We take down trees with mobile cranes and build our attachments in a workshop with a lathe, a mill and welding sets; other work we buy in.
We need a radio-controlled tree grapple that hangs on the crane's load line and grips a limb before it is cut, so that nobody climbs up to sling it.

1. We will build 40 a year, for at most 9,000 euros each in parts and labour.
2. It must grip limbs from 150 to 450 mm thick.
3. It must carry 2,722 kg on a level limb, and 2,495 kg on limbs that slope by up to 70 degrees.
4. It must take a static test at twice the level load without letting go.
5. It must keep its grip if power or radio fails. Letting go must take two deliberate actions.
6. It must close from fully open within 8 seconds.
7. It carries its own supply: 24 V and 2 kW of motor power, to share chargers and spares with our lorries. One charge must last 40 grips.
8. The operator stands up to 100 m away.
9. It hangs from our wedge socket for 16 mm rope, which has a 32 mm pin and 28 mm between its jaws.
10. Headroom under the boom is short. From the top of its hanging point to its lowest point it may measure 1,350 mm in any position. With the rope fittings it may weigh 270 kg.
11. It works in rain, wet bark and grit, and branches strike it from all sides.
12. The crew must be able to change the batteries on site with hand tools, without taking the gripping parts off.

## Design

## What a cut limb does to the grapple

A level limb weighs 2,722 × 9.81 = 26.7 kN. With the grapple's own 2.3 kN, the hanger carries 29.0 kN, and 55.7 kN in the static test.

A 450 mm limb rests on both jaws near their tips and tries to spread them. I take the contacts 35 degrees either side of its lowest point and its centre 0.32 m below the pivot. Each jaw must then resist 13.35 kN × 0.32 m × tan 35° = 3.0 kN m, or 6.0 kN m in the test.

A sloping limb also slides along its length and pries one end of the jaws up. That case sets the strength of pins and spikes.

## Gripping before the weight arrives

| Option | Result |
|---|---|
| Tongs closed by the load | No grip until the limb hangs, which is too late |
| Two electric screws | Each needs about 30 kN at 28 mm/s; a prying limb loads the screw with nothing to yield |
| One hydraulic cylinder and a link | 61 kN at 6.9 MPa needs a 106 mm bore, plus a linkage |
| **Two hydraulic cylinders** | 75 mm bores; each jaw finds the limb by itself |

Each cylinder pushes 4,418 mm² × 6.9 MPa = 30.5 kN. Its lever about the pivot is 138 and 140 mm at the ends of the stroke and 158 mm at best, so a jaw gets 4.2 to 4.8 kN m against the 3.0 needed. A 63 mm bore would give at most 3.4 kN m, which leaves little to press the limb home.

The pump gives 5 cm³ × 3,000 rpm = 15 l/min. At 6.9 MPa that is 1.73 kW of oil power, or 2.0 kW at the shaft if the pump is 86% efficient, which suits a 2 kW motor. Closing takes 1.33 litres, or 5.3 s.

## Two jaws that pass each other

Both jaws turn on one 60 mm pin. The inner jaw is 136 mm wide over its plates and passes between the outer jaw's plates, which stand 144 mm apart. Jaws that met tip to tip would stop at a limb of about 410 mm; these cross and close on thin ones. The open tips stand 515 mm apart.

All four crescents are one laser-cut profile, 160 pieces a year. Cast jaws would need patterns and machining, which the cost aim doesn't allow.

## Holding without power

A double check valve in a block on each barrel locks both ends of the cylinder, so a torn hose doesn't drop the limb. Its reliefs open at 210 bar. There the cylinder holds 92.8 kN, or 12.8 kN m at the shortest lever, twice what the static test asks. The pilot ratio of 5 lets the pump's 69 bar unlock it.

With the tip's reaction added, a jaw loads the main pin with about 120 kN. If both jaws pull the same way and the bosses support the pin at their inner faces, it bends at about 255 MPa, so the pin is 42CrMo4, which yields at about 650 MPa in this size. The bronze bushes see 60 kN / (60 × 38 mm) = 26 MPa.

## The sloping limb

The hanger swings 70 degrees each way, so the grapple lies along the limb. Spikes on the four frame legs bite into its top. I estimate 25 kN on each of two long spikes when a full limb pries; this is to be tested. On two M12 bolts 52 mm apart, that alone would put about 37 kN on each bolt. A heel welded to the long spike hooks under the leg and takes much of it.

## Hanging it all from one lug

The lug is 25 mm thick, for the socket's 28 mm gap, and passes up through a cross beam that rests on the lug's foot. At its slot the beam bends at 55.7 kN × 216 mm / 4 over 13,800 mm³, or 218 MPa in the test; S355 is enough, with a yield of at least 315 MPa in this thickness.

Two ear plates sit astride the main plates and hang them from the beam. Their 42 mm deep bridges reach 341 MPa in the test. S355 would be close to its yield, so they are quenched 450 HB plate. Main plates, crescents and long spikes use it too, since bark and grit rub them. It doesn't help welds against fatigue: how many full lifts, at 178 MPa each, the bridges stand has still to be worked out.

## Battery and pump under 1.35 m

The power unit stands upright in a window of the rear main plate, with one battery beside it and one in front. Batteries above the motor would raise the lug by about 150 mm and use up all the headroom.

The unit is built from bought modules. At 40 a year, a manifold of our own would cost more than the space it saves.

## Materials and processes

| Pieces | Material | Process and what it asks |
|---|---|---|
| Main and ear plates, crescents, long spikes | Wear steel 450 HB | Laser cut; welded with preheat |
| Lug, beam, hubs, bosses | S355 | Cut or turned; hubs and bosses bored in line after welding |
| Covers, roofs, shelf | S235 | Laser cut and bent; reliefs where a bend ends inside the sheet |
| Barrels, bases, rods | S355 | Turned; barrels honed after welding, rods chromed |
| Valve blocks | S355 | Milled; straight drillings |
| Pistons; glands | C45; ductile iron | Turned |
| Pins | 42CrMo4 | Turned, hardened, ground |
| Bushes | Phosphor bronze | Turned, pressed in |

Pump, motor, valves, seals, batteries, radio receiver and switches are bought.

## Hoses and cables

Four 1/4 inch hoses are laid in 60 mm bends, against a least radius of 50 mm. The motor draws about 110 A at full pressure, through 25 mm² cable and a 150 A fuse. The stop relay feeds all the others, and the jaws move only with a valve relay and the pump relay both in.

From 100 m nobody sees whether a jaw still lacks its last few millimetres. Both cylinders share one pump, and a jaw that still moves keeps its pressure low. A switch on the pump block therefore closes at 60 bar, when each jaw presses with at least 26.5 kN × 138 mm = 3.7 kN m, against the 3.0 needed. It is fed from the shutting coil, so opening can't trip it. The radio sends its signal back to a lamp on the transmitter, and the operator holds "shut" until that lamp lights.

## Assembly and service

Weld the frame and the jaws, bore them, paint them and press in the bushes. Put switches, receiver and control box into the frame. Nest the jaws, lift them between the main plates and push in the main pin. Pin on the cylinders, then fit power unit, hoses and wiring. The batteries follow, then spikes and covers. For a change, one battery slides out sideways behind a pod cover, the other forwards behind the front cover.

## Check against the brief

| Need | Verdict |
|---|---|
| 40 a year, 9,000 euros | Not costed; parts and labour must be priced before the first batch; one crescent profile, plate instead of castings and bought power modules serve it |
| Limbs 150 to 450 mm | Met: 515 mm between open tips, about 115 mm left when shut |
| 2,722 kg level | To be tested; 3.0 of 4.2 kN m used |
| 2,495 kg at 70 degrees | Not met: the limb can pry the jaws until the reliefs give; to be tested once they hold |
| Twice the level load | To be tested; 6.0 of 12.8 kN m used |
| Grip without power; two actions to open | Grip: met on a level limb, where the check valves hold 12.8 kN m against 3.0; not met on a full sloping one, which opens their reliefs. Opening: met; the transmitter sends "open" only while two buttons are held |
| Close in 8 s | Met: 5.3 s at full pump flow; 8 s needs only 10 of the 15 l/min |
| 24 V, 2 kW | Met: two 12 V batteries in series, 2 kW motor |
| 40 grips | To be tested; 9.4 s a cycle at 110 A makes 11.5 Ah of 35, but that is a 20-hour rating; the capacity at 110 A and in frost must first be taken from the battery's data |
| 100 m | Not met until each jaw has a position sensor that the operator can read from there; receiver rated for 122 m; commands and grip signal to be tested among wet trees |
| Wedge socket | Met: 25 mm lug, 32.5 mm bore |
| 1,350 mm; 270 kg | Met: about 1,200 mm at worst; 235 kg, to be weighed |
| Rain, grit, blows | To be tested |
| Battery change | Met: cover screws, clamp nuts and terminal bolts |

I accept only the first of these weak spots. The others must be cured before release; the model still lacks the cylinders that hold a full sloping limb and the parts to bear it:

- No link ties the jaws, so one may close ahead of the other.
- A full sloping limb can pry the jaws until the reliefs give, and then rests on two spikes. The cylinders must hold it with the reliefs shut, and the pins, crescents and spikes must bear that load.
- Thin limbs lie below the spike tips until they tilt, so on a slope only friction holds them at first; if they slip in tests, the spikes must reach lower.
- One hose slides on the front window's edge and needs its spiral guard until it is led clear of the edge.
- The transmitter's lamp shows that both jaws have stopped under pressure, but not on what. A stub in the way, an empty grip or a solenoid valve that fails to shift lights it too, so the operator must still look. From 100 m that isn't enough: each jaw needs a position sensor, not in the model yet, with its reading shown on the transmitter. Whether cold oil can light it while a jaw moves is to be tested.

design.py (build123d, millimetres) builds the pieces and their assembly, and ends with product, the parts list, where each made piece names the folder of its shop programs. Its other words: bodies: what moves as one, the first standing still; joins: how the copies of a body hold; joints: a tree, each at 0 in the pose drawn; holds_by: the pair that keeps a setting, or hand, or load; stops: copies that meet at the end of a range; loops: pins that close a linkage; cables: drawn only; order: each copy with the way it comes from, and how far; show: about six seconds of the product at work; stands: false if it is held, hung or bolted down; mounted: what a wall, door or bench holds; slack: loose by nature, but captive; carries: the load of its use; yearly: how many are made in a year; spec: the ratings, loads, sizes and flows of such a product; drives: what moves each axis; tools: tool points with their payload. Part 1 of 3:

FILE: design.py
"""Radio-controlled tree grapple for a crane's load line: 24 V battery, own hydraulics, two crescent jaws on one pin.

The jaws open along x and the limb lies along y. Heights in the frame count from the jaw pivot.
"""
import math

from build123d import *


PIVOT_HEIGHT = 558  # jaw pivot above the underside of the jaws
PLATE = 15  # here quenched 450 HB plate in the frame, the long spikes, the crescents and their ties
COVER, POD_T = 3, 5  # sheet of the covers, and of the pods, which strike the tree first
EDGE = 0.5  # lead-in chamfer
CLEAR = {4: 4.5, 6: 6.6, 8: 9, 10: 11, 12: 13.5}  # clearance holes
PITCH = {3: 0.5, 4: 0.7, 6: 1, 8: 1.25, 10: 1.5, 12: 1.75}
HEX = {6: (10, 4), 8: (13, 5.3), 10: (16, 6.4), 12: (18, 7.5)}  # bolt heads: across flats, height
LOCK_NUT = {4: (7, 3.2, 5), 8: (13, 6.8, 9.2), 10: (16, 8.4, 11.4), 12: (18, 10.8, 14.4), 24: (36, 20.2, 28)}  # across flats, hexagon, height

# Frame: two V-shaped main plates, with two ear plates set astride them
MAIN_Y = 118  # inner faces
MAIN_X, MAIN_TOP, MAIN_BOTTOM = 218, 451, -65
POD_SLOPE = 50  # the pods' tops slope at 45 degrees over this height
MAIN_FLANK = ((MAIN_X, 205), (196, 84), (130, -42))
MAIN_FOOT_X = 100
MAIN_CREST = 474  # between the ear plates
WINDOW_X, WINDOW_Z, WINDOW_R = 100, (75, 438), 12  # service window
EAR_X, EAR_Y = 108, 188  # inner faces, front edges
EAR_BOTTOM, BRIDGE_TOP, EAR_STEP, EAR_TOP = -45, 493, 522, 542
EAR_PLAY, EAR_LEAD = 1.3, (3, 10)  # a side, for the main plates' rolling tolerance (EN 10029), and the slot's lead-in
BEAM_W, BEAM_BOTTOM, BEAM_END, BEAM_TOP, BEAM_FLAT = 100, 456, 499, 522, 24
LUG_T, LUG_W, LUG_BORE, HANGER_Z = 25, 78, 32.5, 594
LUG_FOOT, LUG_PLAY, LUG_SLOT_R = (94, 12), 1.5, 5  # the lug passes through the beam, which rests on its foot
LUG_SLOT = (LUG_T + 2 * LUG_PLAY, LUG_W + 2 * LUG_PLAY)
ROOF_T, ROOF_KNEE, ROOF_ANGLE, ROOF_RUN, EAVE_TAB = 4, 110, 23.5, 95, 7
FLOOR_T, FLOOR_X, DRAIN_AT, DRAIN_D = 5, 92, (0, 95), 16
FLOOR_Z = WINDOW_Z[0]  # its upper face
BULKHEAD_T, BULKHEAD_Y, BULKHEAD_TOP, BULKHEAD_STEP_X = 6, 55, 272, 38
BULKHEAD_NOTCH = (-60, 203)  # for the valve manifold
SHELF_T, SHELF_Z, SHELF_X, SHELF_TONGUE = 4, 225, (-64, MAIN_X - 0.5), (88, -182)
SHELF_LIPS = ((SHELF_TONGUE[1], -60, 26), (-90, 90, 22))  # ends and height; the left one takes the harness clip, the right one backs the pod cover
KEYHOLE_D, KEYHOLE_RUN = 18, 24

# Pins and bosses
MAIN_PIN, RAM_PIN, PIN_PLAY = 60, 32, 0.08
PIVOT_BOSS_D, PIVOT_BOSS_L, PIVOT_SPIGOT = 86, 34, 76
PIVOT_PROUD = 2  # of the thrust faces inside the main plates
SPIGOT_PLAY = 0.4  # of a turned spigot in a cut hole
PIVOT_BOLT_Y, PIVOT_BOLT_LEAN, PIVOT_FLATS, PIVOT_BOLT_HOLE = 152, 38, 81, 12.5  # the pins' cross holes are wider than the bosses'
RAM_TOP = (-140, 73)  # upper cylinder pin
FORK_Y = 53  # both cylinder eyes lie between these faces
PIN_BOSS_D, PIN_BOLT_Y, PIN_FLATS, PIN_BOLT_HOLE = 58, 70, 50, 10.5
PIN_BOLT_LEAN = 62  # the nut clears the open jaw
BOLT_SEAT_D = 25
MAIN_PIN_L = 2 * (MAIN_Y + PLATE + PIVOT_BOSS_L)
BARREL_PIN_L = 2 * (MAIN_Y + PLATE)
COLLAR_D, COLLAR_L = 58, 19
CAP_D, CAP_T = 54, 5
PIN_TAP = (10, 22)  # thread and depth in the rod pins' ends
PIN_PROUD = 0.5  # so the caps tighten on the pin and not on the jaw
KEY, KEYSEAT, KEYWAY = (8, 7, 14), 4, (8.3, 3.4)  # DIN 6885 key under one cap of each rod pin, its depth in the pin, its slot in the plate
KEYSEAT_L = KEY[2] + 0.3

# Spikes
SPIKE_Y, SPIKE_BOLTS, SPIKE_HOLE = 145, ((161, 30), (161, -22)), 12.5
SPIKE_TIP, SPIKE_LOAD = (233.5, -87), 25000
HEEL_T, HEEL_STEP = 12, (176, -30)  # the heel lies between the two spike plates, in a step of the leg
HEEL = ((HEEL_STEP[0] + 0.5, -44, 1), (212, -44, 4), (212, -18, 10), (194, 44, 2), (EAR_Y, 44, 1), (EAR_Y, HEEL_STEP[1], 1), (HEEL_STEP[0] + 0.5, HEEL_STEP[1], 1))
LONG_SPIKE = ((SPIKE_Y, -45, 2), (190, -45, 8), (216, -62, 20), (231, -87, 2), (236, -87, 2), (239, -24, 6), (197, 54, 3), (SPIKE_Y, 54, 2))
SHORT_SPIKE = ((SPIKE_Y, -44, 2), (194, -44, 8), (211, -51, 10), (220, -63, 2), (224, -63, 2), (227, -27, 6), (194, 53, 3), (SPIKE_Y, 53, 2))

# Covers
COVER_Z, COVER_SCREW_Z, COVER_LIP = (57, 451), 223, 52
POD_Y, POD_BOTTOM, POD_SCREW_Z, POD_CORNER = 139, 234, 325, 3
POD_SLOT = (8.6, CLEAR[6])  # under the screw heads
EAR_TAP, POD_TAP = (8, 22), (6, 19)  # thread and depth in the plates' edges, for the covers and the pods
PORT_AT, PORT_D, PORT_BORE, PORT_OUT, PORT_IN, PORT_THREAD, PORT_PITCH, PORT_FLOOR = (-74, 299), 70, 48, 15, 24, 56, 1.5, 3
PANEL_HOLE = 22.3  # IEC 60947-5-1 panel hole
PANEL_X, PANEL_Z, PANEL_DEPTH = (-EAR_X, -28), (320, 438), 45  # switch panel, as seen from behind; its switches lie wholly behind the rear cover
SWITCHES = ((-60, 352), (-69, 403))  # isolator, stop button
CHARGE_AT = (-168, 300)  # charging socket, on the rear plate in the lee of an ear plate
VENTS = [(40, 380 + 14 * k) for k in range(4)]  # battery vents in the rear cover
VENT = (70, 6)
ANTENNA_AT, ANTENNA_HOLE = (-182, 385), 10.5

# Jaws, drawn as the left one hangs
JAW_BACK = ((-10, 44), (-138, -40), (-226, -119), (-315, -358), (-178, -532), (46, -548))  # tangent arcs from hub to tip
JAW_THROAT = ((22, -59), (-92, -122), (-148, -194), (-178, -360), (-98, -483), (46, -544))
JAW_EYE_R, ROD_EYE_R, ROD_PIN = 56, 30, (-299, -335)
OUTER_Y = FORK_Y + COLLAR_L  # inner faces of the outer jaw, which passes outside the other
ROD_PIN_Y = [(-OUTER_Y - PLATE - PIN_PROUD, y + PLATE + PIN_PROUD) for y in (FORK_Y, OUTER_Y)]  # ends of the inner and the outer jaw's pin
ROD_PIN_L = [b - a for a, b in ROD_PIN_Y]
HUB_D, HUB_SPIGOT, HUB_BORE, OUTER_HUB_L = 90, 84, 70, 40
MAIN_BUSH = dict(bore=MAIN_PIN, seat=HUB_BORE, length=38, flange=84, lip=3.5, press=0.1)
EYE_BUSH = dict(bore=RAM_PIN, seat=38, length=36, flange=50, lip=2.5, press=0.07)
BUSH_GROOVE, GREASE_HOLE = (10, 16), 4
NIPPLE_D, NIPPLE_SEAT, NIPPLE_SINK = 8, 12, 1  # M8 x 1, on a spot face
FLUSH_SEAT, FLUSH_SINK = 16, 4  # the eyes' nipples lie below their surface
TIE_L = 100
INNER_TIES = (((-220, -440), 36), ((-113, -118), 44))  # middle and slope of each cross plate
OUTER_TIES = (((-113, -118), 44), ((-192, -280), 78))
RIB_CENTRE, RIB_R, RIB_T, RIB_H, RIB_MIDDLE, RIB_SPAN, RIB_TAPER, RIB_END = (-10, -308), 226, 20, 58, 187, 142, 22, 5
RIGHT_LEAD = 8

# Cylinders: z runs from the upper pin along the rod, x points outward
BORE, BARREL_D, ROD_D, STROKE, CLOSED = 75, 90, 35, 150, 350
EYE_D, EYE_L, EYE_SEAT_Z, EYE_SEAT_D = 60, 98, 24, 36
BARREL_Z, GLAND_END, GLAND_SEAM = (32, 290), 303, 1.5
BASE_D, BASE_Z, WELD_GROOVE = 78, 44, (4, 7)  # the base is a plug on a shoulder in the barrel; half width and depth of the V round it
PISTON_STOP, PISTON_L, PISTON_SEAT, PISTON_POCKET = 62, 36, 25, 13
PISTON_THREAD, PISTON_PITCH, PISTON_THREAD_L = 24, 2, 30  # the rod's stud, and its length from the nut's seat
GLAND_Z = PISTON_STOP + PISTON_L + STROKE
GLAND_THREAD, GLAND_PITCH, BARREL_THREAD_Z = 80, 2, 271
GLAND_RING_Z, ROD_SEAL_Z, WIPER_Z = 260, 262, 295
ROD_SEAL, WIPER, WIPER_LIP = (45, 8), (43, 5), 39  # grooves across and long (ISO 5597, ISO 6195)
GLAND_RING, ROD_RING = (70.2, 4), (21.8, 2.8)  # root and width of the O-ring grooves (ISO 3601-2)
BACKUP_T, BACKUP_Z = 1.5, GLAND_RING_Z + GLAND_RING[1] / 2  # the gland's groove is wider by a back-up ring on its dry side
STOP_RING, NUT_POCKET, ROD_RELIEF = (46, 62), 52, (21, 5)  # the pocket takes a socket spanner
SPANNER_PCD, SPANNER_HOLE = 66, (6, 6)  # for a pin spanner
WEAR_RING, PISTON_SEAL = (13, 9.7, 72), (27, 4.2, 64)  # start, width and root of each groove (ISO 10766, ISO 7425)
ROD_L = CLOSED - PISTON_STOP - PISTON_L  # pin to the piston's shoulder
ROD_RING_Z, ROD_RELIEF_Z = ROD_L + 9, ROD_L + 17
BLOCK_X, BLOCK_W, BLOCK_Z = (36, 82), 80, (44, 108)
BLOCK_EDGE, BLOCK_BEVEL = 1.5, 5  # chamfers round the outer face, and along the seams to the barrel
OIL_PORT, OIL_PITCH, OIL_THREAD_L, OIL_PORT_DEPTH, OIL_STUD_L = 14.29, 1.411, 12.7, 15.5, 10  # SAE J1926-1 port, 9/16-18
OIL_SEAT, VALVE_SEAT = (15.7, 12, 2.5), (21.8, 15, 2.4)  # mouth, angle and depth of the O-ring housings (SAE J1926-1, ISO 6149-1)
PORT_X, PORT_Y = 65, 22
OIL_WAY = 5
VALVE_AT, VALVE_THREAD, VALVE_PITCH, VALVE_THREAD_L = (61, 72), 20, 1.5, 13  # check valve's cavity
VALVE_STEPS = ((18.5, 21), (17, 35.5), (15.5, 49.5), (14, 68))  # diameter and depth of its chambers: opening hose, rod end, piston, shutting hose
VALVE_LEAD_IN, VALVE_LAND = 20, 5  # degrees before each sealed land, and the land's length
PISTON_WAY_Y, ROD_WAY_LEAN = -6, 25  # the oil ways from the cavity to the two ends of the cylinder
TUBE_D, TUBE_WALL, TUBE_R, TUBE_TURN, TUBE_SOCKET, TUBE_PLAY = 10, 1.5, 60, 20, 5, 0.1
ROD_PORT_Z, ROD_PORT_D, ROD_PORT_SEAT, ROD_PORT_SEAT_D, ROD_PORT_L, ROD_PORT_R = 253, 18, 43.5, 18.5, 26, 8
TUBE_Z = (BLOCK_Z[1] - TUBE_SOCKET, ROD_PORT_Z - TUBE_SOCKET)
GUARD_W, GUARD_TOP, GUARD_Z, GUARD_R = 30, 71, (126, 243), 6
GUARD_FOOT = math.sqrt((BARREL_D / 2) ** 2 - (GUARD_W / 2 - COVER) ** 2)
HOSE_D, FERRULE_D, HOSE_END_L, ELBOW_H = 14, 20, 82, 32  # 1/4 in SAE 100R16 hose, which bends to R50
HOSE_R, HOSE_BOWS = 60, ((68, -137, 205), (76, -98, 203))  # bends as laid, and where the right cylinder's hoses bow into the front window
HOSE_GUARD_T, HOSE_GUARD_LAP, HOSE_GUARD_RUN = 1.5, 20, 100  # wall, lap on the ferrule, and run past the bow
HOSE_GUARD_GRIP = 0.08  # its opened turns spring back on the ferrule
OIL_MPA, PUMP_LITRES = 6.9, 15  # relief setting, litres a minute
HOLDING_BAR = 210  # setting of the reliefs behind the check valves

# Inside the housing
BATTERY = (130, 195, 156)  # BCI group U1 without its posts
BATTERIES = (((144.5, 0), 0), ((9, -65.5), 180))  # middle and turn
POST_X, POST_Y, POST_H, LUG_THICK = -40, 75, 6, 2
MAT_T, PAD = 3, (30, 180)
TRAY_T, TRAY_H = 2, 16
TRAY = (BATTERY[0] + 1 + 2 * TRAY_T, 215)
BATTERY_Z = SHELF_Z + SHELF_T + TRAY_T + MAT_T
U_BOLT_D, U_BOLT_R, U_BOLT_SPAN, U_BOLT_X, U_BOLT_THREAD = 8, 12, 211, 38, 32
U_BOLT_TOP = BATTERY_Z + BATTERY[2] + MAT_T + U_BOLT_D / 2
U_BOLT_L = 185
U_BOLTS = [(x + U_BOLT_X * math.cos(math.radians(turn)), y) for (x, y), turn in BATTERIES]
UNIT_AT, UNIT_BLOCK = (-32, BULKHEAD_Y + 60, 222), (120, 120, 50)
UNIT_BOLTS = ((-16, 28), (36, 28))  # x and z on the block's front face
MOTOR_D, MOTOR_L, TANK = 114, 148, (184, 116, 142)
TANK_AT, TANK_WALL, TANK_SCREWS = (30, 4), 2, (100, 92)
MOTOR_BOLTS, PUMP_BOLTS, PUMP_L = ((-32, -32), (32, 32)), ((-22, -20), (22, 20)), 76
CONTACTOR_AT, CONTACTOR_SCREWS = (85, -30, 24), [(UNIT_BLOCK[0] / 2, y, 12) for y in (-30, -14)]
THERMOSTAT_AT = (UNIT_BLOCK[0] / 2, 15, 38)
PRESSURE_AT, PRESSURE_L, GRIP_BAR = (-UNIT_BLOCK[0] / 2, -17, 25), 34, 60  # the switch that tells when both jaws press home, and its setting
MANIFOLD_X, MANIFOLD_Y, MANIFOLD_Z = (-100, -62), (-55, BULKHEAD_Y), (206, 278)
MANIFOLD_SCREWS = ((-74, 232), (-74, 262))  # x and z; they pass through the pump block
TOP_PORTS, LOWER_PORTS, ELBOW_TURN = ((-81, -41), (-81, -12)), ((-86, -41), (-80, 0)), -55  # shutting, opening; the rear elbow is screwed in last, and its nose swings past the front one
SOLENOID_AT, SOLENOID_THREAD, SOLENOID_PITCH = (-81, 22), 22.23, 1.814  # 7/8-14
SOLENOID_STEPS = ((SOLENOID_THREAD, 16), (20.6, 22), (19.05, 38), (17.5, 54), (15.9, 64))  # diameter and depth in a size 10 four-way cavity
BOX_AT, BOX, BOX_WALL, BOX_POSTS = (15, -35), (90, 160, 38), 4, (74, 144)
GLAND_YS, GLAND_HEIGHT = (-50, -30, -10, 10, 30, 50), 16
BOARD, BOARD_T, BOARD_AT, BOARD_HOLE = (72, 126), 1.6, (3, 0, 9), 3.2
BOARD_HOLES = [(x, y) for x in (-31, 31) for y in (-58, 0, 58)]
RECEIVER, RECEIVER_AT, RECEIVER_HOLES, BUFFER, BUFFER_THREAD, BUFFER_STUD = (96, 56, 36), (10, 157), (112, 40), 15, 4, 10
RECEIVER_SOCKETS, SOCKET_HEIGHT, PLUG_AXIS, PLUG_TAIL = (-7, 9), 22, 21, 24
P_CLIP_Y, P_CLIP_D, P_CLIP_REACH = -92, 15, 15  # on the shelf's left lip: place, bundle, bundle to screw
P_CLIP_Z, P_CLIP_WALL, P_CLIP_LEGS, P_CLIP_SCREW = 242, 2.3, 1.8, 4
SUPPLY_D, SUPPLY_FORK = 4.8, (-46, 20, 431)  # the board's two-core supply cable, and where its sheath ends
STRAP_T, STRAP_R = 3, 9  # copper braid from the isolator to the contactor: over its sleeve, and its bends

# Crane rigging, from the hanger pin
ROPE_D, ROPE_LAY, ROPE_TOP = 16, 105, 520
LOOP_R, LOOP_Z, SOCKET_TOP, SOCKET_T, SOCKET_FORK = 38, 103, 180, 44, (28, 56)
DEAD_END = ((0, -54, 190), (0, -52, 250), (7, -31, 300), (17, 2, 337), (20, 45, 377))
CLIP_Z, TAPE_Z, TAPE_T = 238, (198, 236), 1.5
SHACKLE_PIN, SHACKLE_X, SHACKLE_SPAN, SHACKLE_BAR, SHACKLE_EAR, SHACKLE_REACH, SHACKLE_BOW, SHACKLE_DROOP = 32, 11, 160, 24, 60, 108, 66, 32
SHACKLE_GRIP = SHACKLE_SPAN + SHACKLE_BAR + 2
SPLIT_PIN, SPLIT_PIN_AT = 6.3, SHACKLE_GRIP + 4  # behind the far ear

BOTTOM = (Align.CENTER, Align.CENTER, Align.MIN)
TOP = (Align.CENTER, Align.CENTER, Align.MAX)


def polar(r, degrees):
    return r * math.cos(math.radians(degrees)), r * math.sin(math.radians(degrees))


def place(origin, z, x=None):
    return Location(Plane(origin=origin, z_dir=z, x_dir=x))


def rounded(corners, plane=Plane.XY):
    """A polygon through (x, y) or (x, y, corner radius)."""
    with BuildSketch(plane) as sketch:
        Polygon(*[c[:2] for c in corners], align=None)
        for x, y, r in [c for c in corners if len(c) == 3]:
            fillet(sketch.vertices().sort_by_distance((x, y, 0))[0], r)
    return sketch.sketch


def both_sides(half):
    return [*half, *[(-c[0], *c[1:]) for c in reversed(half)]]


def section(profile):
    """Half the section of a round piece, through (radius, z)."""
    return rounded(profile, Plane.XZ)


def hexagon(across, z=0):
    with BuildSketch(Plane.XY.offset(z)) as sketch:
        RegularPolygon(across / 2, 6, major_radius=False)
    return sketch.sketch


def tangent_arcs(points):
    arcs = [Edge.make_three_point_arc(*points[:3])]
    for point in points[3:]:
        arcs.append(Edge.make_tangent_arc(arcs[-1] @ 1, arcs[-1] % 1, point))
    return arcs


def sleeve(bore, outside, length):
    """Section of a tube with a lead-in at both mouths."""
    r = bore / 2
    return [(r + EDGE, 0), (outside / 2, 0), (outside / 2, length), (r + EDGE, length), (r, length - EDGE), (r, EDGE)]


def groove(r, d, start, end):
    """A square groove of diameter d in a face of radius r."""
    return [(r, start), (d / 2, start), (d / 2, end), (r, end)]


def bent_strip(points, thickness, radius):
    """Section of a bent sheet that lies to the left of the line through the points; radius is the inside one."""
    ways = [(Vector(b) - Vector(a)).normalized() for a, b in zip(points, points[1:])]
    lefts = [Vector(-w.Y, w.X) for w in ways]
    near, far = [points[0]], [tuple(Vector(points[0]) + lefts[0] * thickness)[:2]]
    for point, a, b in zip(points[1:], lefts, lefts[1:]):
        turns_left = a.cross(b).Z > 0
        near.append((*point, radius + thickness * turns_left))
        far.append((*tuple(Vector(point) + (a + b) * (thickness / (1 + a.dot(b))))[:2], radius + thickness * (not turns_left)))
    return [*near, points[-1], tuple(Vector(points[-1]) + lefts[-1] * thickness)[:2], *reversed(far)]


# ---------------------------------------------------------------- frame

def main_plate(holes=()):
    crest = EAR_X - SPIGOT_PLAY
    with BuildPart() as plate:
        with BuildSketch():
            with BuildLine():
                Polyline((0, MAIN_BOTTOM), (MAIN_FOOT_X, MAIN_BOTTOM), MAIN_FLANK[2])
                ThreePointArc(*MAIN_FLANK)
                Polyline(MAIN_FLANK[0], (MAIN_X, MAIN_TOP - POD_SLOPE - 2), (MAIN_X - 1, MAIN_TOP - POD_SLOPE + 1), (MAIN_X - POD_SLOPE + 1, MAIN_TOP - 1),
                         (MAIN_X - POD_SLOPE - 2, MAIN_TOP), (crest, MAIN_TOP), (crest, MAIN_CREST), (0, MAIN_CREST))
                mirror(about=Plane.YZ)
            make_face()
            with Locations((0, sum(WINDOW_Z) / 2)):
                RectangleRounded(2 * WINDOW_X, WINDOW_Z[1] - WINDOW_Z[0], WINDOW_R, mode=Mode.SUBTRACT)
            Circle((PIVOT_SPIGOT + SPIGOT_PLAY) / 2, mode=Mode.SUBTRACT)
            with Locations(RAM_TOP, (-RAM_TOP[0], RAM_TOP[1])):
                Circle(RAM_PIN / 2, mode=Mode.SUBTRACT)
            for (x, z), d in holes:
                with Locations((-x, z)):
                    Circle(d / 2, mode=Mode.SUBTRACT)
        extrude(amount=PLATE)
        with Locations(*[place((s * MAIN_X, POD_SCREW_Z, PLATE / 2), (s, 0, 0)) for s in (-1, 1)]):
            Hole(POD_TAP[0] / 2, POD_TAP[1])
    return plate.part


def make_front_plate():
    return main_plate()


def make_rear_plate():
    return main_plate(holes=[(ANTENNA_AT, ANTENNA_HOLE), (CHARGE_AT, PANEL_HOLE)])


def make_ear_plate():
    slot = MAIN_Y + PLATE + EAR_PLAY
    half = [(slot, MAIN_TOP), (slot, EAR_BOTTOM + EAR_LEAD[1]), (slot + EAR_LEAD[0], EAR_BOTTOM),
            (HEEL_STEP[0], EAR_BOTTOM, 1), (*HEEL_STEP, 1.5), (EAR_Y, HEEL_STEP[1], 1.5), (EAR_Y, EAR_TOP, 3),
            (EAR_Y - 10, EAR_TOP, 3), (161, EAR_STEP, 12), (106, EAR_STEP, 16), (95, BRIDGE_TOP, 8)]
    with BuildPart() as plate:
        extrude(rounded(both_sides(half)), amount=PLATE, dir=(0, 0, 1))
        with Locations(*both_sides(SPIKE_BOLTS)):
            Hole(SPIKE_HOLE / 2)
        with Locations(*[place((s * EAR_Y, COVER_SCREW_Z, PLATE / 2), (s, 0, 0)) for s in (-1, 1)]):
            Hole(EAR_TAP[0] / 2, EAR_TAP[1])
    return plate.part


def make_lug_beam():
    with BuildPart() as beam:
        extrude(rounded(both_sides([(EAR_X, BEAM_BOTTOM), (EAR_X, BEAM_END), (BEAM_FLAT, BEAM_TOP)])), amount=BEAM_W, dir=(0, 0, 1))
        with BuildSketch(place((0, BEAM_BOTTOM, BEAM_W / 2), (0, 1, 0), (1, 0, 0))):
            RectangleRounded(*LUG_SLOT, LUG_SLOT_R)
        extrude(amount=BEAM_TOP - BEAM_BOTTOM, mode=Mode.SUBTRACT)
    return beam.part


def make_lug():
    drop = HANGER_Z - BEAM_BOTTOM
    with BuildPart() as lug:
        with BuildSketch():
            Circle(LUG_W / 2)
            add(rounded(both_sides([(LUG_FOOT[0] / 2, -drop - LUG_FOOT[1], 3), (LUG_FOOT[0] / 2, -drop), (LUG_W / 2, -drop, 1), (LUG_W / 2, 0)])))
        extrude(amount=LUG_T)
        Hole(LUG_BORE / 2)
    return lug.part


ROOF_LINE = ((ROOF_KNEE - BEAM_W / 2, 0), (0, 0), polar(-ROOF_RUN, ROOF_ANGLE))  # upper face


def make_roof():
    """Origin on the knee of the upper face; it falls toward -y."""
    slope = Plane(origin=(0, *ROOF_LINE[2]), x_dir=(1, 0, 0), z_dir=(0, *polar(1, 90 + ROOF_ANGLE)))
    with BuildPart() as roof:
        extrude(rounded(bent_strip(ROOF_LINE, ROOF_T, ROOF_T), Plane.YZ), amount=EAR_X, both=True)
        with BuildSketch(slope):  # the eave runs on in front of the ear plates
            Rectangle(2 * (EAR_X + PLATE), EAVE_TAB, align=(Align.CENTER, Align.MIN))
        extrude(amount=-ROOF_T)
    return roof.part


def make_floor():
    with BuildPart() as floor:
        with BuildSketch():
            Rectangle(2 * FLOOR_X, 2 * MAIN_Y)
            with Locations(BOX_AT), GridLocations(*BOX_POSTS, 2, 2):
                Circle(CLEAR[4] / 2 + 0.5, mode=Mode.SUBTRACT)
            with Locations(DRAIN_AT):
                Circle(DRAIN_D / 2, mode=Mode.SUBTRACT)
        extrude(amount=FLOOR_T)
    return floor.part


def make_bulkhead():
    corners = [(-FLOOR_X, FLOOR_Z), (FLOOR_X, FLOOR_Z), (FLOOR_X, SHELF_Z), (BULKHEAD_STEP_X, SHELF_Z), (BULKHEAD_STEP_X, BULKHEAD_TOP, 6),
               (BULKHEAD_NOTCH[0], BULKHEAD_TOP, 6), (*BULKHEAD_NOTCH, 3), (-FLOOR_X, BULKHEAD_NOTCH[1], 6)]
    with BuildPart() as bulkhead:
        extrude(rounded(corners), amount=BULKHEAD_T, dir=(0, 0, 1))
        with Locations((UNIT_AT[0], UNIT_AT[2])), Locations(*UNIT_BOLTS):
            Hole(CLEAR[10] / 2)
        with Locations(RECEIVER_AT), GridLocations(*RECEIVER_HOLES, 2, 2):
            Hole(BUFFER_THREAD / 2)
    return bulkhead.part


SHELF_HOLES = [(x, y + s * U_BOLT_SPAN / 2) for x, y in U_BOLTS for s in (-1, 1)]
LIP_HOLE = (SHELF_X[0], P_CLIP_Y - P_CLIP_REACH, P_CLIP_Z - SHELF_Z)


def make_battery_shelf():
    """The middle battery slides home with its rear nut already on the U-bolt, through a keyhole; its front nut draws both legs down."""
    left, right = SHELF_X[0] + 3 * SHELF_T, SHELF_X[1] - 3 * SHELF_T
    back, step = BULKHEAD_Y - BULKHEAD_T, BULKHEAD_STEP_X + 2
    outline = [(left, SHELF_TONGUE[1]), (*SHELF_TONGUE, 8), (SHELF_TONGUE[0], -MAIN_Y, 3), (right, -MAIN_Y),
               (right, MAIN_Y), (step, MAIN_Y, 8), (step, back), (left, back)]
    lips = ([(SHELF_X[0], SHELF_LIPS[0][2]), (SHELF_X[0], 0), (left, 0)], [(right, 0), (SHELF_X[1], 0), (SHELF_X[1], SHELF_LIPS[1][2])])
    with BuildPart() as shelf:
        with BuildSketch():
            add(rounded(outline))
            with Locations(*[(x, y - KEYHOLE_RUN / 2) for x, y in SHELF_HOLES[2:]]):
                SlotCenterToCenter(KEYHOLE_RUN, CLEAR[8], rotation=90, mode=Mode.SUBTRACT)
            with Locations(SHELF_HOLES[3]), Locations((0, -KEYHOLE_RUN)):
                Circle(KEYHOLE_D / 2, mode=Mode.SUBTRACT)
        extrude(amount=SHELF_T, dir=(0, 0, 1))
        for line, (start, end, _) in zip(lips, SHELF_LIPS):
            extrude(rounded(bent_strip(line, SHELF_T, SHELF_T), Plane.XZ.offset(-start)), amount=end - start, dir=(0, 1, 0))
        with Locations(*SHELF_HOLES[:2]):
            Hole(CLEAR[8] / 2)
        with Locations(place(LIP_HOLE, (-1, 0, 0))):
            Hole(P_CLIP_SCREW / 2, SHELF_T)
    return shelf.part


def make_switch_panel():
    """A pocket with its floor's outer face on z = 0; its open end is welded to an ear plate."""
    (wall, side), (bottom, top), rim, relief = PANEL_X, PANEL_Z, PANEL_DEPTH - 1, 3 * COVER
    with BuildPart() as panel:
        channel = bent_strip([(bottom, rim), (bottom, -COVER), (top, -COVER), (top, rim)], COVER, COVER)
        extrude(rounded(channel, Plane.YZ.offset(wall)), amount=side - relief - wall, dir=(1, 0, 0))
        end = bent_strip([(side - relief, -COVER), (side, -COVER), (side, rim)], COVER, COVER)
        extrude(rounded(end, Plane.XZ.offset(-bottom - relief)), amount=top - bottom - 2 * relief, dir=(0, 1, 0))
        with Locations(*SWITCHES):
            Hole(PANEL_HOLE / 2, COVER)
    return panel.part


def pivot_boss_profile():
    r, face, end = MAIN_PIN / 2, -PIVOT_PROUD, PLATE + PIVOT_BOSS_L
    return [(r + 1, face), (PIVOT_SPIGOT / 2 - 1, face), (PIVOT_SPIGOT / 2, face + 1), (PIVOT_SPIGOT / 2, PLATE), (PIVOT_BOSS_D / 2, PLATE),
            (PIVOT_BOSS_D / 2, end - 1), (PIVOT_BOSS_D / 2 - 1, end), (r + 1, end), (r, end - 1), (r, face + 1)]


def bolted_boss(profile, z, flats, hole):
    with BuildPart() as boss:
        revolve(section(profile), Axis.Z)
        with Locations(*[place((s * flats / 2, 0, z), (s, 0, 0)) for s in (-1, 1)]):
            Cylinder(BOLT_SEAT_D / 2, 10, align=BOTTOM, mode=Mode.SUBTRACT)
            Hole(hole / 2, flats / 2)
    return boss.part


def make_pivot_boss():
    return bolted_boss(pivot_boss_profile(), PIVOT_BOLT_Y - MAIN_Y, PIVOT_FLATS, PIVOT_BOLT_HOLE)


def pin_boss_profile():
    return sleeve(RAM_PIN, PIN_BOSS_D, MAIN_Y - FORK_Y)


def make_pin_boss():
    return bolted_boss(pin_boss_profile(), PIN_BOLT_Y - FORK_Y, PIN_FLATS, PIN_BOLT_HOLE)


def spike(corners):
    with BuildPart() as plate:
        extrude(rounded(corners), amount=PLATE, dir=(0, 0, 1))
        with Locations(*SPIKE_BOLTS):
            Hole(SPIKE_HOLE / 2)
    return plate.part


def make_long_spike():
    return spike(LONG_SPIKE)


def make_short_spike():
    return spike(SHORT_SPIKE)


def make_spike_heel():
    """Welded inside the long spike. It hooks under the leg and bears on its front edge, which takes half the limb's thrust off the bolts."""
    with BuildPart() as heel:
        extrude(rounded(HEEL), amount=HEEL_T, dir=(0, 0, 1))
    return heel.part


# ---------------------------------------------------------------- covers

COVER_SCREWS = both_sides([(EAR_X + PLATE / 2, COVER_SCREW_Z)])
LIP_X, RELIEF = EAR_X - 2 - COVER, (COVER, 2 * COVER + 2)


def cover(holes=(), vents=(), windows=()):
    """Outer face on z = 0, x and y as seen from outside; the lip along the bottom points inward."""
    with BuildPart() as sheet:
        with BuildSketch(Plane.XY.offset(-COVER)):
            with Locations((0, sum(COVER_Z) / 2)):
                RectangleRounded(2 * (EAR_X + PLATE), COVER_Z[1] - COVER_Z[0], 2)
            with Locations((0, COVER_Z[0])):
                Rectangle(2 * (LIP_X + RELIEF[0]), 2 * RELIEF[1], mode=Mode.SUBTRACT)
            for at, d in [*holes, *[(at, CLEAR[8]) for at in COVER_SCREWS]]:
                with Locations(at):
                    Circle(d / 2, mode=Mode.SUBTRACT)
            for at in vents:
                with Locations(at):
                    SlotOverall(*VENT, mode=Mode.SUBTRACT)
            for x, y in windows:
                with Locations((x[0], y[0])):
                    RectangleRounded(x[1] - x[0], y[1] - y[0], 2 * COVER, align=Align.MIN, mode=Mode.SUBTRACT)
        extrude(amount=COVER)
        lip = bent_strip([(COVER_Z[0] + RELIEF[1] + 1, 0), (COVER_Z[0], 0), (COVER_Z[0], -COVER_LIP)], COVER, COVER)
        extrude(rounded(lip, Plane.YZ), amount=LIP_X, both=True)
    return sheet.part


POD_LINE = ((EAR_X + PLATE + 0.5, MAIN_TOP), (MAIN_X - POD_SLOPE + 1, MAIN_TOP), (MAIN_X, MAIN_TOP - POD_SLOPE + 1), (MAIN_X, POD_BOTTOM))  # inner face


def make_front_cover():
    return cover(holes=[(PORT_AT, PORT_THREAD + 0.5)])


def make_rear_cover():
    return cover(vents=VENTS, windows=[(PANEL_X, PANEL_Z)])


def make_pod_cover():
    with BuildPart() as pod:
        extrude(rounded(bent_strip(POD_LINE, POD_T, POD_T), Plane.XZ), amount=POD_Y, both=True)
        fillet(pod.edges().filter_by(Axis.X).group_by(Axis.Z)[0], POD_CORNER)
        with BuildSketch(Plane.YZ.offset(MAIN_X)):
            with Locations((0, POD_SCREW_Z)), GridLocations(2 * MAIN_Y + PLATE, 0, 2, 1):
                SlotOverall(*POD_SLOT, rotation=90)
        extrude(amount=POD_T, mode=Mode.SUBTRACT)
    return pod.part


def port_ring_profile():
    r, floor = PORT_BORE / 2, PORT_FLOOR - PORT_IN
    return [(PANEL_HOLE / 2, -PORT_IN), (PORT_THREAD / 2 - 1, -PORT_IN), (PORT_THREAD / 2, 1 - PORT_IN),
            (PORT_THREAD / 2, -3), (PORT_THREAD / 2 - 1.2, -3), (PORT_THREAD / 2 - 1.2, 0),
            (PORT_D / 2, 0), (PORT_D / 2, PORT_OUT, 4), (r, PORT_OUT, 3), (r, floor), (PANEL_HOLE / 2, floor)]


def make_port_ring():
    """Guards the low-battery lamp, which sits on its floor."""
    with BuildPart() as ring:
        revolve(section(port_ring_profile()), Axis.Z)
    return ring.part


# ---------------------------------------------------------------- jaws

def keyway():
    """Beside the rod pin, across the rod's push."""
    (x, y), w, out = ROD_PIN, KEYWAY[0] / 2, RAM_PIN / 2 + KEYWAY[1]
    return rounded([(x, y - w), (x + out, y - w, 0.5), (x + out, y + w, 0.5), (x, y + w)])


def make_jaw_plate():
    with BuildPart() as plate:
        with BuildSketch() as crescent:
            with BuildLine():
                add(tangent_arcs(JAW_BACK) + tangent_arcs(JAW_THROAT))
                Line(JAW_BACK[-1], JAW_THROAT[-1])
                Polyline(JAW_BACK[0], (JAW_THROAT[0][0], 0), JAW_THROAT[0])
            make_face()
            Circle(JAW_EYE_R)
            with Locations(ROD_PIN):
                Circle(ROD_EYE_R)
            fillet(crescent.vertices().filter_by(lambda v: abs(math.dist((v.X, v.Y), ROD_PIN) - ROD_EYE_R) < 0.01), 25)
        extrude(amount=PLATE)
        Hole((HUB_SPIGOT + SPIGOT_PLAY) / 2)
        with Locations(ROD_PIN):
            Hole(RAM_PIN / 2)
        extrude(keyway(), amount=PLATE, dir=(0, 0, 1), mode=Mode.SUBTRACT)
    return plate.part


def inner_hub_profile():
    r, end = HUB_BORE / 2, FORK_Y + PLATE
    half = [(HUB_D / 2, FORK_Y), (HUB_SPIGOT / 2, FORK_Y), (HUB_SPIGOT / 2, end - 1), (HUB_SPIGOT / 2 - 1, end), (r + 1, end), (r, end - 1)]
    return [*half, *[(x, -z) for x, z in reversed(half)]]


def outer_hub_profile():
    r = HUB_BORE / 2
    return [(r + 1, 0), (HUB_SPIGOT / 2 - 1, 0), (HUB_SPIGOT / 2, 1), (HUB_SPIGOT / 2, PLATE), (HUB_D / 2, PLATE),
            (HUB_D / 2, OUTER_HUB_L), (r + 1, OUTER_HUB_L), (r, OUTER_HUB_L - 1), (r, 1)]


OUTER_NIPPLE_Z = OUTER_HUB_L - sum(BUSH_GROOVE) / 2


def greased_hub(profile, z):
    with BuildPart() as hub:
        revolve(section(profile), Axis.Z)
        with Locations(place((HUB_D / 2 - NIPPLE_SINK, 0, z), (1, 0, 0))):
            Cylinder(NIPPLE_SEAT / 2, 5, align=BOTTOM, mode=Mode.SUBTRACT)
            Hole(NIPPLE_D / 2, 12)
    return hub.part


def make_inner_hub():
    return greased_hub(inner_hub_profile(), 0)


def make_outer_hub():
    return greased_hub(outer_hub_profile(), OUTER_NIPPLE_Z)


def make_collar():
    with BuildPart() as collar:
        revolve(section(sleeve(RAM_PIN, COLLAR_D, COLLAR_L)), Axis.Z)
    return collar.part


def tie(width):
    with BuildPart() as plate:
        Box(TIE_L, width, PLATE, align=BOTTOM)
    return plate.part


def make_inner_tie():
    return tie(2 * FORK_Y)


def make_outer_tie():
    return tie(2 * OUTER_Y)


def make_jaw_rib():
    """A rolled flat bar on edge, tapered at both ends; it lies about +x."""
    with BuildPart() as rib:
        with BuildSketch(Plane.XZ.rotated((0, 0, -RIB_SPAN / 2))):
            with Locations((RIB_R, 0)):
                Rectangle(RIB_T, RIB_H, align=Align.MIN)
        revolve(axis=Axis.Z, revolution_arc=RIB_SPAN)
        for s in (-1, 1):
            end = s * RIB_SPAN / 2
            scrap = rounded([polar(RIB_R - 30, end), polar(RIB_R + 60, end), polar(RIB_R + 60, end + s * 30), polar(RIB_R - 30, end + s * 30)], Plane.XY.offset(RIB_END))
            add(Solid.extrude_linear_with_rotation(scrap.face(), (0, 0, 0), (0, 0, 1.1 * (RIB_H - RIB_END)), -1.1 * s * RIB_TAPER), mode=Mode.SUBTRACT)
    return rib.part


def bush_profile(bore, seat, length, flange, lip, press, grease=None):
    """The flange lies above z = 0. The bore is turned large by the press, which closes it to size."""
    r, out = (bore + press) / 2, (seat + press) / 2
    channel = groove(out, 2 * out - 2, -grease[1], -grease[0]) if grease else []
    return [(r + EDGE, -length), (out - EDGE, -length), (out, 1.5 - length), *channel, (out, 0), (flange / 2, 0),
            (flange / 2, lip), (r + EDGE, lip), (r, lip - EDGE), (r, EDGE - length)]


def make_main_bush():
    with BuildPart() as bush:
        revolve(section(bush_profile(**MAIN_BUSH, grease=BUSH_GROOVE)), Axis.Z)
        with Locations(place((HUB_BORE / 2, 0, -sum(BUSH_GROOVE) / 2), (1, 0, 0))):
            Hole(GREASE_HOLE / 2, 8)
    return bush.part


def make_eye_bush():
    with BuildPart() as bush:
        revolve(section(bush_profile(**EYE_BUSH)), Axis.Z)
    return bush.part


def pin_profile(d, length):
    r, z = (d - PIN_PLAY) / 2, length / 2
    return [(0, -z), (r - 1, -z), (r, 2 - z), (r, z - 2), (r - 1, z), (0, z)]


def cross_drilled_pin(d, length, y, hole):
    with BuildPart() as pin:
        revolve(section(pin_profile(d, length)), Axis.Z)
        with Locations(*[place((0, 0, s * y), (1, 0, 0)) for s in (-1, 1)]):
            Hole(hole / 2)
    return pin.part


def make_main_pin():
    return cross_drilled_pin(MAIN_PIN, MAIN_PIN_L, PIVOT_BOLT_Y, CLEAR[12])


def make_barrel_pin():
    return cross_drilled_pin(RAM_PIN, BARREL_PIN_L, PIN_BOLT_Y, CLEAR[10])


def tapped_pin(length):
    with BuildPart() as pin:
        revolve(section(pin_profile(RAM_PIN, length)), Axis.Z)
        with Locations(*[place((0, 0, s * length / 2), (0, 0, s)) for s in (-1, 1)]):
            Hole(PIN_TAP[0] / 2, PIN_TAP[1])
        with BuildSketch(place((RAM_PIN / 2 - KEYSEAT, 0, length / 2), (1, 0, 0), (0, 0, 1))):
            SlotCenterToCenter(2 * KEYSEAT_L, KEY[0])
        extrude(amount=KEYSEAT, mode=Mode.SUBTRACT)
    return pin.part


def make_pin_key():
    """Origin on the pin's axis, at its end."""
    with BuildPart() as key:
        with Locations((RAM_PIN / 2 - KEYSEAT, 0, -KEYSEAT_L)):
            Box(KEY[1], KEY[0], KEY[2], align=(Align.MIN, Align.CENTER, Align.MIN))
    return key.part


def make_inner_rod_pin():
    return tapped_pin(ROD_PIN_L[0])


def make_outer_rod_pin():
    return tapped_pin(ROD_PIN_L[1])


def pin_cap_profile():
    return [(CLEAR[10] / 2, 0), (CAP_D / 2, 0), (CAP_D / 2, CAP_T - 1), (CAP_D / 2 - 1, CAP_T), (CLEAR[10] / 2, CAP_T)]


def make_pin_cap():
    with BuildPart() as cap:
        revolve(section(pin_cap_profile()), Axis.Z)
    return cap.part


# ---------------------------------------------------------------- cylinders

def eye_profile():
    return [(r, z - EYE_L / 2) for r, z in sleeve(EYE_BUSH["seat"], EYE_D, EYE_L)]


def make_cylinder_eye():
    """The pin lies along z; the rod or the base is welded into the seat on +x."""
    with BuildPart() as eye:
        revolve(section(eye_profile()), Axis.Z)
        with Locations(place((EYE_SEAT_Z, 0, 0), (1, 0, 0))):
            Cylinder(EYE_SEAT_D / 2, 10, align=BOTTOM, mode=Mode.SUBTRACT)
        with Locations(place((0, EYE_D / 2 - FLUSH_SINK, 0), (0, 1, 0))):
            Cylinder(FLUSH_SEAT / 2, 5, align=BOTTOM, mode=Mode.SUBTRACT)
            Hole(NIPPLE_D / 2, 13)
    return eye.part


def base_profile():
    neck, plug, end = ROD_D / 2, (BASE_D - 0.1) / 2, BARREL_Z[0]
    pocket, ring = STOP_RING[0] / 2, STOP_RING[1] / 2
    return [(0, EYE_SEAT_Z), (neck - EDGE, EYE_SEAT_Z), (neck, EYE_SEAT_Z + EDGE), (neck, end),
            (plug - WELD_GROOVE[0], end), (plug, end + WELD_GROOVE[1]), (plug, BASE_Z - EDGE), (plug - EDGE, BASE_Z),
            (ring, BASE_Z), (ring, PISTON_STOP), (pocket, PISTON_STOP), (pocket, BASE_Z), (0, BASE_Z)]


def make_cylinder_base():
    """Its inner ring stops the piston; the pocket takes the piston nut."""
    with BuildPart() as base:
        revolve(section(base_profile()), Axis.Z)
    return base.part


def barrel_profile():
    r, out, thread, plug = BORE / 2, BARREL_D / 2, GLAND_THREAD / 2, BASE_D / 2
    return [(plug + WELD_GROOVE[0], BARREL_Z[0]), (out, BARREL_Z[0]), (out, BARREL_Z[1] - GLAND_SEAM), (out - GLAND_SEAM, BARREL_Z[1]),
            (thread, BARREL_Z[1]), (thread, BARREL_THREAD_Z), (thread + 0.2, BARREL_THREAD_Z),
            (thread + 0.2, BARREL_THREAD_Z - 4), (r + 1, BARREL_THREAD_Z - 4), (r, BARREL_THREAD_Z - 7),
            (r, BASE_Z), (plug, BASE_Z), (plug, BARREL_Z[0] + WELD_GROOVE[1])]


HANDS = (1, -1)  # left, right: both transfer tubes lie toward the rear
ROD_PORTS = [Rot(0, 0, hand * TUBE_TURN) * place((ROD_PORT_SEAT, 0, ROD_PORT_Z), (1, 0, 0), (0, 0, -1)) for hand in HANDS]


def make_left_barrel():
    with BuildPart() as barrel:
        revolve(section(barrel_profile()), Axis.Z)
        with Locations(place((BARREL_D / 2, PISTON_WAY_Y, VALVE_AT[1]), (1, 0, 0))):
            Hole(OIL_WAY / 2, 12)
        with Locations(ROD_PORTS[0]):
            Cylinder(ROD_PORT_SEAT_D / 2, 5, align=BOTTOM, mode=Mode.SUBTRACT)
            Hole(OIL_WAY / 2, 12)
    return barrel.part


def mirrored(left):
    with BuildPart() as right:
        add(left)
        mirror(about=Plane.XZ, mode=Mode.REPLACE)
    return right.part


def make_right_barrel():
    return mirrored(make_left_barrel())


def gland_profile():
    r, nose, thread = ROD_D / 2 + 0.05, (BORE - 0.1) / 2, GLAND_THREAD / 2
    ring, lip = GLAND_RING_Z - GLAND_RING[1] / 2, WIPER_Z + WIPER[1]
    outside = [(r + 1, GLAND_Z), (33, GLAND_Z), (34, GLAND_Z + 1), (34, ring - 3), (nose - EDGE, ring - 3),
               (nose, ring - 2), *groove(nose, GLAND_RING[0], ring, BACKUP_Z + BACKUP_T),
               (nose, BARREL_THREAD_Z + 1), (thread - 1.5, BARREL_THREAD_Z + 1), (thread, BARREL_THREAD_Z + 2.5),
               (thread, BARREL_Z[1] - 4), (thread - 1.5, BARREL_Z[1] - 4), (thread - 1.5, BARREL_Z[1]),
               (BARREL_D / 2 - GLAND_SEAM, BARREL_Z[1]), (BARREL_D / 2, BARREL_Z[1] + GLAND_SEAM), (BARREL_D / 2, GLAND_END - 2), (BARREL_D / 2 - 2, GLAND_END)]
    inside = [(WIPER_LIP / 2, GLAND_END), (WIPER_LIP / 2, lip), (WIPER[0] / 2, lip), (WIPER[0] / 2, WIPER_Z), (r, WIPER_Z),
              *groove(r, ROD_SEAL[0], ROD_SEAL_Z + ROD_SEAL[1], ROD_SEAL_Z), (r, GLAND_Z + 1)]
    return outside + inside


def make_gland():
    with BuildPart() as gland:
        revolve(section(gland_profile()), Axis.Z)
        with Locations((0, 0, GLAND_END)), PolarLocations(SPANNER_PCD / 2, 2, 90):
            Hole(SPANNER_HOLE[0] / 2, SPANNER_HOLE[1])
    return gland.part


def piston_profile():
    r, seat = (BORE - 0.4) / 2, PISTON_SEAT / 2
    grooves = [p for z, w, root in (WEAR_RING, PISTON_SEAL) for p in groove(r, root, z, z + w)]
    land = WEAR_RING[0] - 2.5  # up to here it is relieved, so that oil gets in when it is home
    return [(NUT_POCKET / 2, 0), (r - 2, 0), (r - 2, land), (r, land), *grooves, (r, PISTON_L - 1), (r - 1, PISTON_L),
            (seat + EDGE, PISTON_L), (seat, PISTON_L - 1.5), (seat, PISTON_POCKET), (NUT_POCKET / 2, PISTON_POCKET)]


def make_piston():
    with BuildPart() as piston:
        revolve(section(piston_profile()), Axis.Z)
    return piston.part


def rod_profile():
    """z runs from the rod pin up the rod."""
    r, seat, thread = ROD_D / 2, (PISTON_SEAT - 0.05) / 2, PISTON_THREAD / 2
    relief, end = ROD_RELIEF_Z, ROD_L + PISTON_L - PISTON_POCKET + PISTON_THREAD_L
    return [(0, EYE_SEAT_Z), (r - EDGE, EYE_SEAT_Z), (r, EYE_SEAT_Z + EDGE), (r, ROD_L - 4), (r - 1, ROD_L), (seat, ROD_L),
            *groove(seat, ROD_RING[0], ROD_RING_Z - ROD_RING[1] / 2, ROD_RING_Z + ROD_RING[1] / 2), (seat, relief - 1),
            *groove(thread, ROD_RELIEF[0], relief, relief + ROD_RELIEF[1]), (thread, end - 1.8), (thread - 1.8, end), (0, end)]


def make_rod():
    with BuildPart() as rod:
        revolve(section(rod_profile()), Axis.Z)
    return rod.part


def seal_seat(thread, mouth, angle, depth):
    """An O-ring's housing at the mouth of a thread: a slim cone, then 45 degrees."""
    r = mouth / 2 - depth * math.tan(math.radians(angle))
    return [(mouth / 2, 0), (r, -depth), (thread / 2, thread / 2 - r - depth)]


def port_profile():
    return [(0, 0), *seal_seat(OIL_PORT, *OIL_SEAT), (OIL_PORT / 2, -OIL_PORT_DEPTH), (0, -OIL_PORT_DEPTH)]


def lead_ins():
    """The cone from each chamber of the cavity to the next, which eases the cartridge's seals in."""
    slope = math.tan(math.radians(VALVE_LEAD_IN))
    return [[(wide / 2, -depth), (narrow / 2, -depth - (wide - narrow) / 2 / slope)] for (wide, depth), (narrow, _) in zip(VALVE_STEPS, VALVE_STEPS[1:])]


def cavity_profile():
    (first, _), *_, (last, depth) = VALVE_STEPS
    tapped = -VALVE_THREAD_L - VALVE_PITCH
    return [(0, 0), *seal_seat(VALVE_THREAD, *VALVE_SEAT), (VALVE_THREAD / 2, tapped), (first / 2, tapped),
            *[point for cone in lead_ins() for point in cone], (last / 2, -depth), (0, -depth)]

ROD_WAY = place((*polar(TUBE_R, TUBE_TURN), BLOCK_Z[1] - TUBE_SOCKET / 2), (0, *polar(1, 90 - ROD_WAY_LEAN)))  # from the middle of the tube's socket
ROD_WAY_L = 33


def make_left_valve_block():
    """Both hoses pass the check valve: the one at -y to the piston, the other to the tube and the rod end."""
    with BuildPart() as block:
        with Locations((sum(BLOCK_X) / 2, 0, BLOCK_Z[0])):
            Box(BLOCK_X[1] - BLOCK_X[0], BLOCK_W, BLOCK_Z[1] - BLOCK_Z[0], align=BOTTOM)
        chamfer(block.faces().sort_by(Axis.X)[-1].edges(), BLOCK_EDGE)
        chamfer(block.faces().sort_by(Axis.X)[0].edges().filter_by(Axis.Z), BLOCK_BEVEL)
        Cylinder(BARREL_D / 2, BARREL_Z[1], align=BOTTOM, mode=Mode.SUBTRACT)
        with Locations(*[place((PORT_X, s * PORT_Y, BLOCK_Z[0]), (0, 0, -1)) for s in (-1, 1)]):
            add(revolved(port_profile()), mode=Mode.SUBTRACT)
            Hole(OIL_WAY / 2, VALVE_AT[1] - BLOCK_Z[0])
        with Locations(place((VALVE_AT[0], BLOCK_W / 2, VALVE_AT[1]), (0, 1, 0))):
            add(revolved(cavity_profile()), mode=Mode.SUBTRACT)
        with Locations(place((BLOCK_X[0], PISTON_WAY_Y, VALVE_AT[1]), (-1, 0, 0))):
            Hole(OIL_WAY / 2, VALVE_AT[0] - BLOCK_X[0])
        with Locations((*polar(TUBE_R, TUBE_TURN), BLOCK_Z[1])):
            Hole((TUBE_D + TUBE_PLAY) / 2, TUBE_SOCKET)
        with Locations(ROD_WAY):
            Hole(OIL_WAY / 2, ROD_WAY_L)
    return block.part


def make_right_valve_block():
    return mirrored(make_left_valve_block())


def make_transfer_tube():
    with BuildPart() as tube:
        Cylinder(TUBE_D / 2, TUBE_Z[1] - TUBE_Z[0], align=BOTTOM)
        Hole(TUBE_D / 2 - TUBE_WALL)
    return tube.part


def rod_port_profile():
    return [(0, 0), (ROD_PORT_D / 2, 0), (ROD_PORT_D / 2, ROD_PORT_L, ROD_PORT_R), (0, ROD_PORT_L)]


def make_rod_port():
    z = TUBE_R - ROD_PORT_SEAT
    with BuildPart() as port:
        revolve(section(rod_port_profile()), Axis.Z)
        with Locations(place((0, 0, 0), (0, 0, -1))):
            Hole(OIL_WAY / 2, z + OIL_WAY / 2)
        with Locations(place((ROD_PORT_D / 2, 0, z), (1, 0, 0))):
            CounterBoreHole(OIL_WAY / 2, (TUBE_D + TUBE_PLAY) / 2, ROD_PORT_D / 2 - TUBE_SOCKET, ROD_PORT_D / 2)
    return port.part


GUARD_LINE = ((GUARD_FOOT, -GUARD_W / 2), (GUARD_TOP, -GUARD_W / 2), (GUARD_TOP, GUARD_W / 2), (GUARD_FOOT, GUARD_W / 2))  # outer face


def make_tube_guard():
    with BuildPart() as guard:
        extrude(rounded(bent_strip(GUARD_LINE, COVER, GUARD_R)), amount=GUARD_Z[1] - GUARD_Z[0], dir=(0, 0, 1))
    return guard.part


def revolved(profile):
    with BuildPart() as part:
        revolve(section(profile), Axis.Z)
    return part.part


def make_rod_seal():
    """Its lips stand as they do before it is fitted."""
    return revolved([(20, 3.9), (19, 7), (17.6, 7), (16.9, 5.7), (17.5, 2.8), (17.8, 0), (22.2, 0), (22.5, 2.8), (23, 5.7), (22.4, 7), (21, 7)])


def make_wiper():
    return revolved([(18.2, 0), (21.5, 0), (21.5, 5), (19.4, 5), (19, 8), (17.5, 8), (17.5, 7)])


def piston_ring(z, width, root, squeeze=0, room=0.05):
    return revolved([(root / 2, z + room), (BORE / 2 + squeeze, z + room), (BORE / 2 + squeeze, z + width - room), (root / 2, z + width - room)])


def make_backup_ring():
    return piston_ring(0, BACKUP_T, GLAND_RING[0], room=0)


def o_ring(bore, cord):
    with BuildPart() as ring:
        Torus((bore + cord) / 2, cord / 2)
    return ring.part


def sealed_stud(thread, seat, length):
    """Section of a stud with its O-ring as it lies squeezed in the housing."""
    return [(0, 0), *[(r - 0.03, z) for r, z in seal_seat(thread, *seat)[:2]], (thread / 2, -seat[2]), (thread / 2, -length)]


def make_check_valve():
    """Double pilot-operated check cartridge. Its three sealed lands part the four chambers, so oil gets to either end of the cylinder only through it."""
    waist, bore = 4.25, 2.25
    lands = [(r - 0.02, z - 0.5, z - 0.5 - VALVE_LAND) for _, (r, z) in lead_ins()]
    outside = [point for r, top, bottom in lands for point in ((waist, top), (r, top), (r, bottom), (waist, bottom))]
    passages = ((lands[0][1] + 5, lands[0][2] - 4), (lands[1][2] - 4.5, lands[2][2] - 4))  # opening hose to rod end, piston to shutting hose
    with BuildPart() as valve:  # its poppets, pilot piston and relief valves are left out
        revolve(section([*sealed_stud(VALVE_THREAD, VALVE_SEAT, VALVE_THREAD_L), (waist, -VALVE_THREAD_L), *outside, (0, outside[-1][1])]), Axis.Z)
        extrude(hexagon(24), amount=8)
        for top, bottom in passages:
            with Locations((0, 0, (top + bottom) / 2)):
                Cylinder(bore, top - bottom + 2 * bore, mode=Mode.SUBTRACT)
        with Locations(*[place((0, 0, z), (1, 0, 0)) for z in (*passages[0], passages[1][0])]):
            Hole(2)
    return valve.part


def oil_stud():
    with BuildPart() as stud:
        revolve(section([*sealed_stud(OIL_PORT, OIL_SEAT, OIL_STUD_L), (0, -OIL_STUD_L)]), Axis.Z)
        extrude(hexagon(17), amount=8)
    return stud.part


def hose_tail():
    """Swivel nut and crimped ferrule, from the nut's rim up z."""
    with BuildPart() as tail:
        extrude(hexagon(19), amount=17)
        revolve(section([(0, 17), (6.5, 17), (6.5, 21), (9, 21), (FERRULE_D / 2, 23), (FERRULE_D / 2, 62), (9.3, 64), (0, 64)]), Axis.Z)
    return tail.part


def make_hose_end():
    with BuildPart() as end:
        add(oil_stud())
        Cylinder(7, HOSE_END_L - 64, align=BOTTOM)
        with Locations((0, 0, HOSE_END_L - 64)):
            add(hose_tail())
        Hole(3.5)
    return end.part


def make_hose_elbow():
    with BuildPart() as end:
        add(oil_stud())
        Cylinder(7, ELBOW_H, align=BOTTOM)
        with Locations((0, 0, ELBOW_H)):
            Box(18, 16, 18)
        with Locations(place((0, 0, ELBOW_H), (1, 0, 0))):
            Cylinder(7, HOSE_END_L - 64, align=BOTTOM)
            with Locations((0, 0, HOSE_END_L - 64)):
                add(hose_tail())
            Cylinder(3, HOSE_END_L, align=BOTTOM, mode=Mode.SUBTRACT)
        with Locations((0, 0, ELBOW_H + 4)):
            Hole(3.5, ELBOW_H + OIL_STUD_L + 4)
    return end.part


def make_hose_guard():
    """Wound on the hose that slides on the front window's edge as the right barrel swings. Origin on the end of the elbow's ferrule, which its first turns grip."""
    start, first, bow, last = [corner - HOSE_CORNERS[0][0] for corner in HOSE_CORNERS[0]]
    r, mouth, cone, t = HOSE_D / 2, (FERRULE_D - HOSE_GUARD_GRIP) / 2, 5, HOSE_GUARD_T
    with BuildPart() as guard:
        with BuildLine() as path:
            FilletPolyline(first.normalized() * cone, first, bow, bow + (last - bow).normalized() * HOSE_GUARD_RUN, radius=HOSE_R)
        with BuildSketch(Plane(origin=path.line @ 0, z_dir=first)):
            Circle(r + t)
            Circle(r, mode=Mode.SUBTRACT)
        sweep(path=path.line)
        with Locations(place(start, first)):
            add(revolved([(r, cone), (mouth, 0), (mouth, -HOSE_GUARD_LAP), (mouth + t, -HOSE_GUARD_LAP), (mouth + t, 0), (r + t, cone)]))
    return guard.part


# ---------------------------------------------------------------- power unit and electrics

def make_pump_block():
    """Centre block of the power unit, with the relief valve in its rear face."""
    with BuildPart() as block:  # the oil ways and face seals of the bought modules, and the pump's coupling, are left out
        with BuildSketch():
            RectangleRounded(*UNIT_BLOCK[:2], 6)
        extrude(amount=UNIT_BLOCK[2])
        extrude(hexagon(22).moved(place((20, UNIT_BLOCK[1] / 2, 25), (0, 1, 0))), amount=9)
        with Locations(*[place((x, -UNIT_BLOCK[1] / 2, z), (0, -1, 0)) for x, z in UNIT_BOLTS]):
            Hole(5, 24)
        with Locations(*[place((x - UNIT_AT[0], 0, z - UNIT_AT[2]), (0, 1, 0)) for x, z in MANIFOLD_SCREWS]):
            Hole(CLEAR[6] / 2)
        with Locations(place(THERMOSTAT_AT, (1, 0, 0))):
            Hole(2, 9)
        with Locations(place(PRESSURE_AT, (-1, 0, 0))):
            add(revolved(port_profile()), mode=Mode.SUBTRACT)
        with Locations(*[(*at, UNIT_BLOCK[2]) for at in MOTOR_BOLTS], *[place(at, (1, 0, 0)) for at in CONTACTOR_SCREWS], *[place((*at, 0), (0, 0, -1)) for at in PUMP_BOLTS]):
            Hole(3, 11)
        with GridLocations(*TANK_SCREWS, 2, 2):
            Hole(CLEAR[6] / 2)
    return block.part


def make_gear_pump():
    with BuildPart() as pump:
        with BuildSketch():
            RectangleRounded(72, 66, 14)
        extrude(amount=-PUMP_L)
        with Locations(*PUMP_BOLTS):
            Hole(CLEAR[6] / 2)
        revolve(section([(0, -PUMP_L), (9, -PUMP_L), (9, -100), (20, -104), (20, -130), (0, -130)]), Axis.Z)  # suction pipe and strainer
    return pump.part
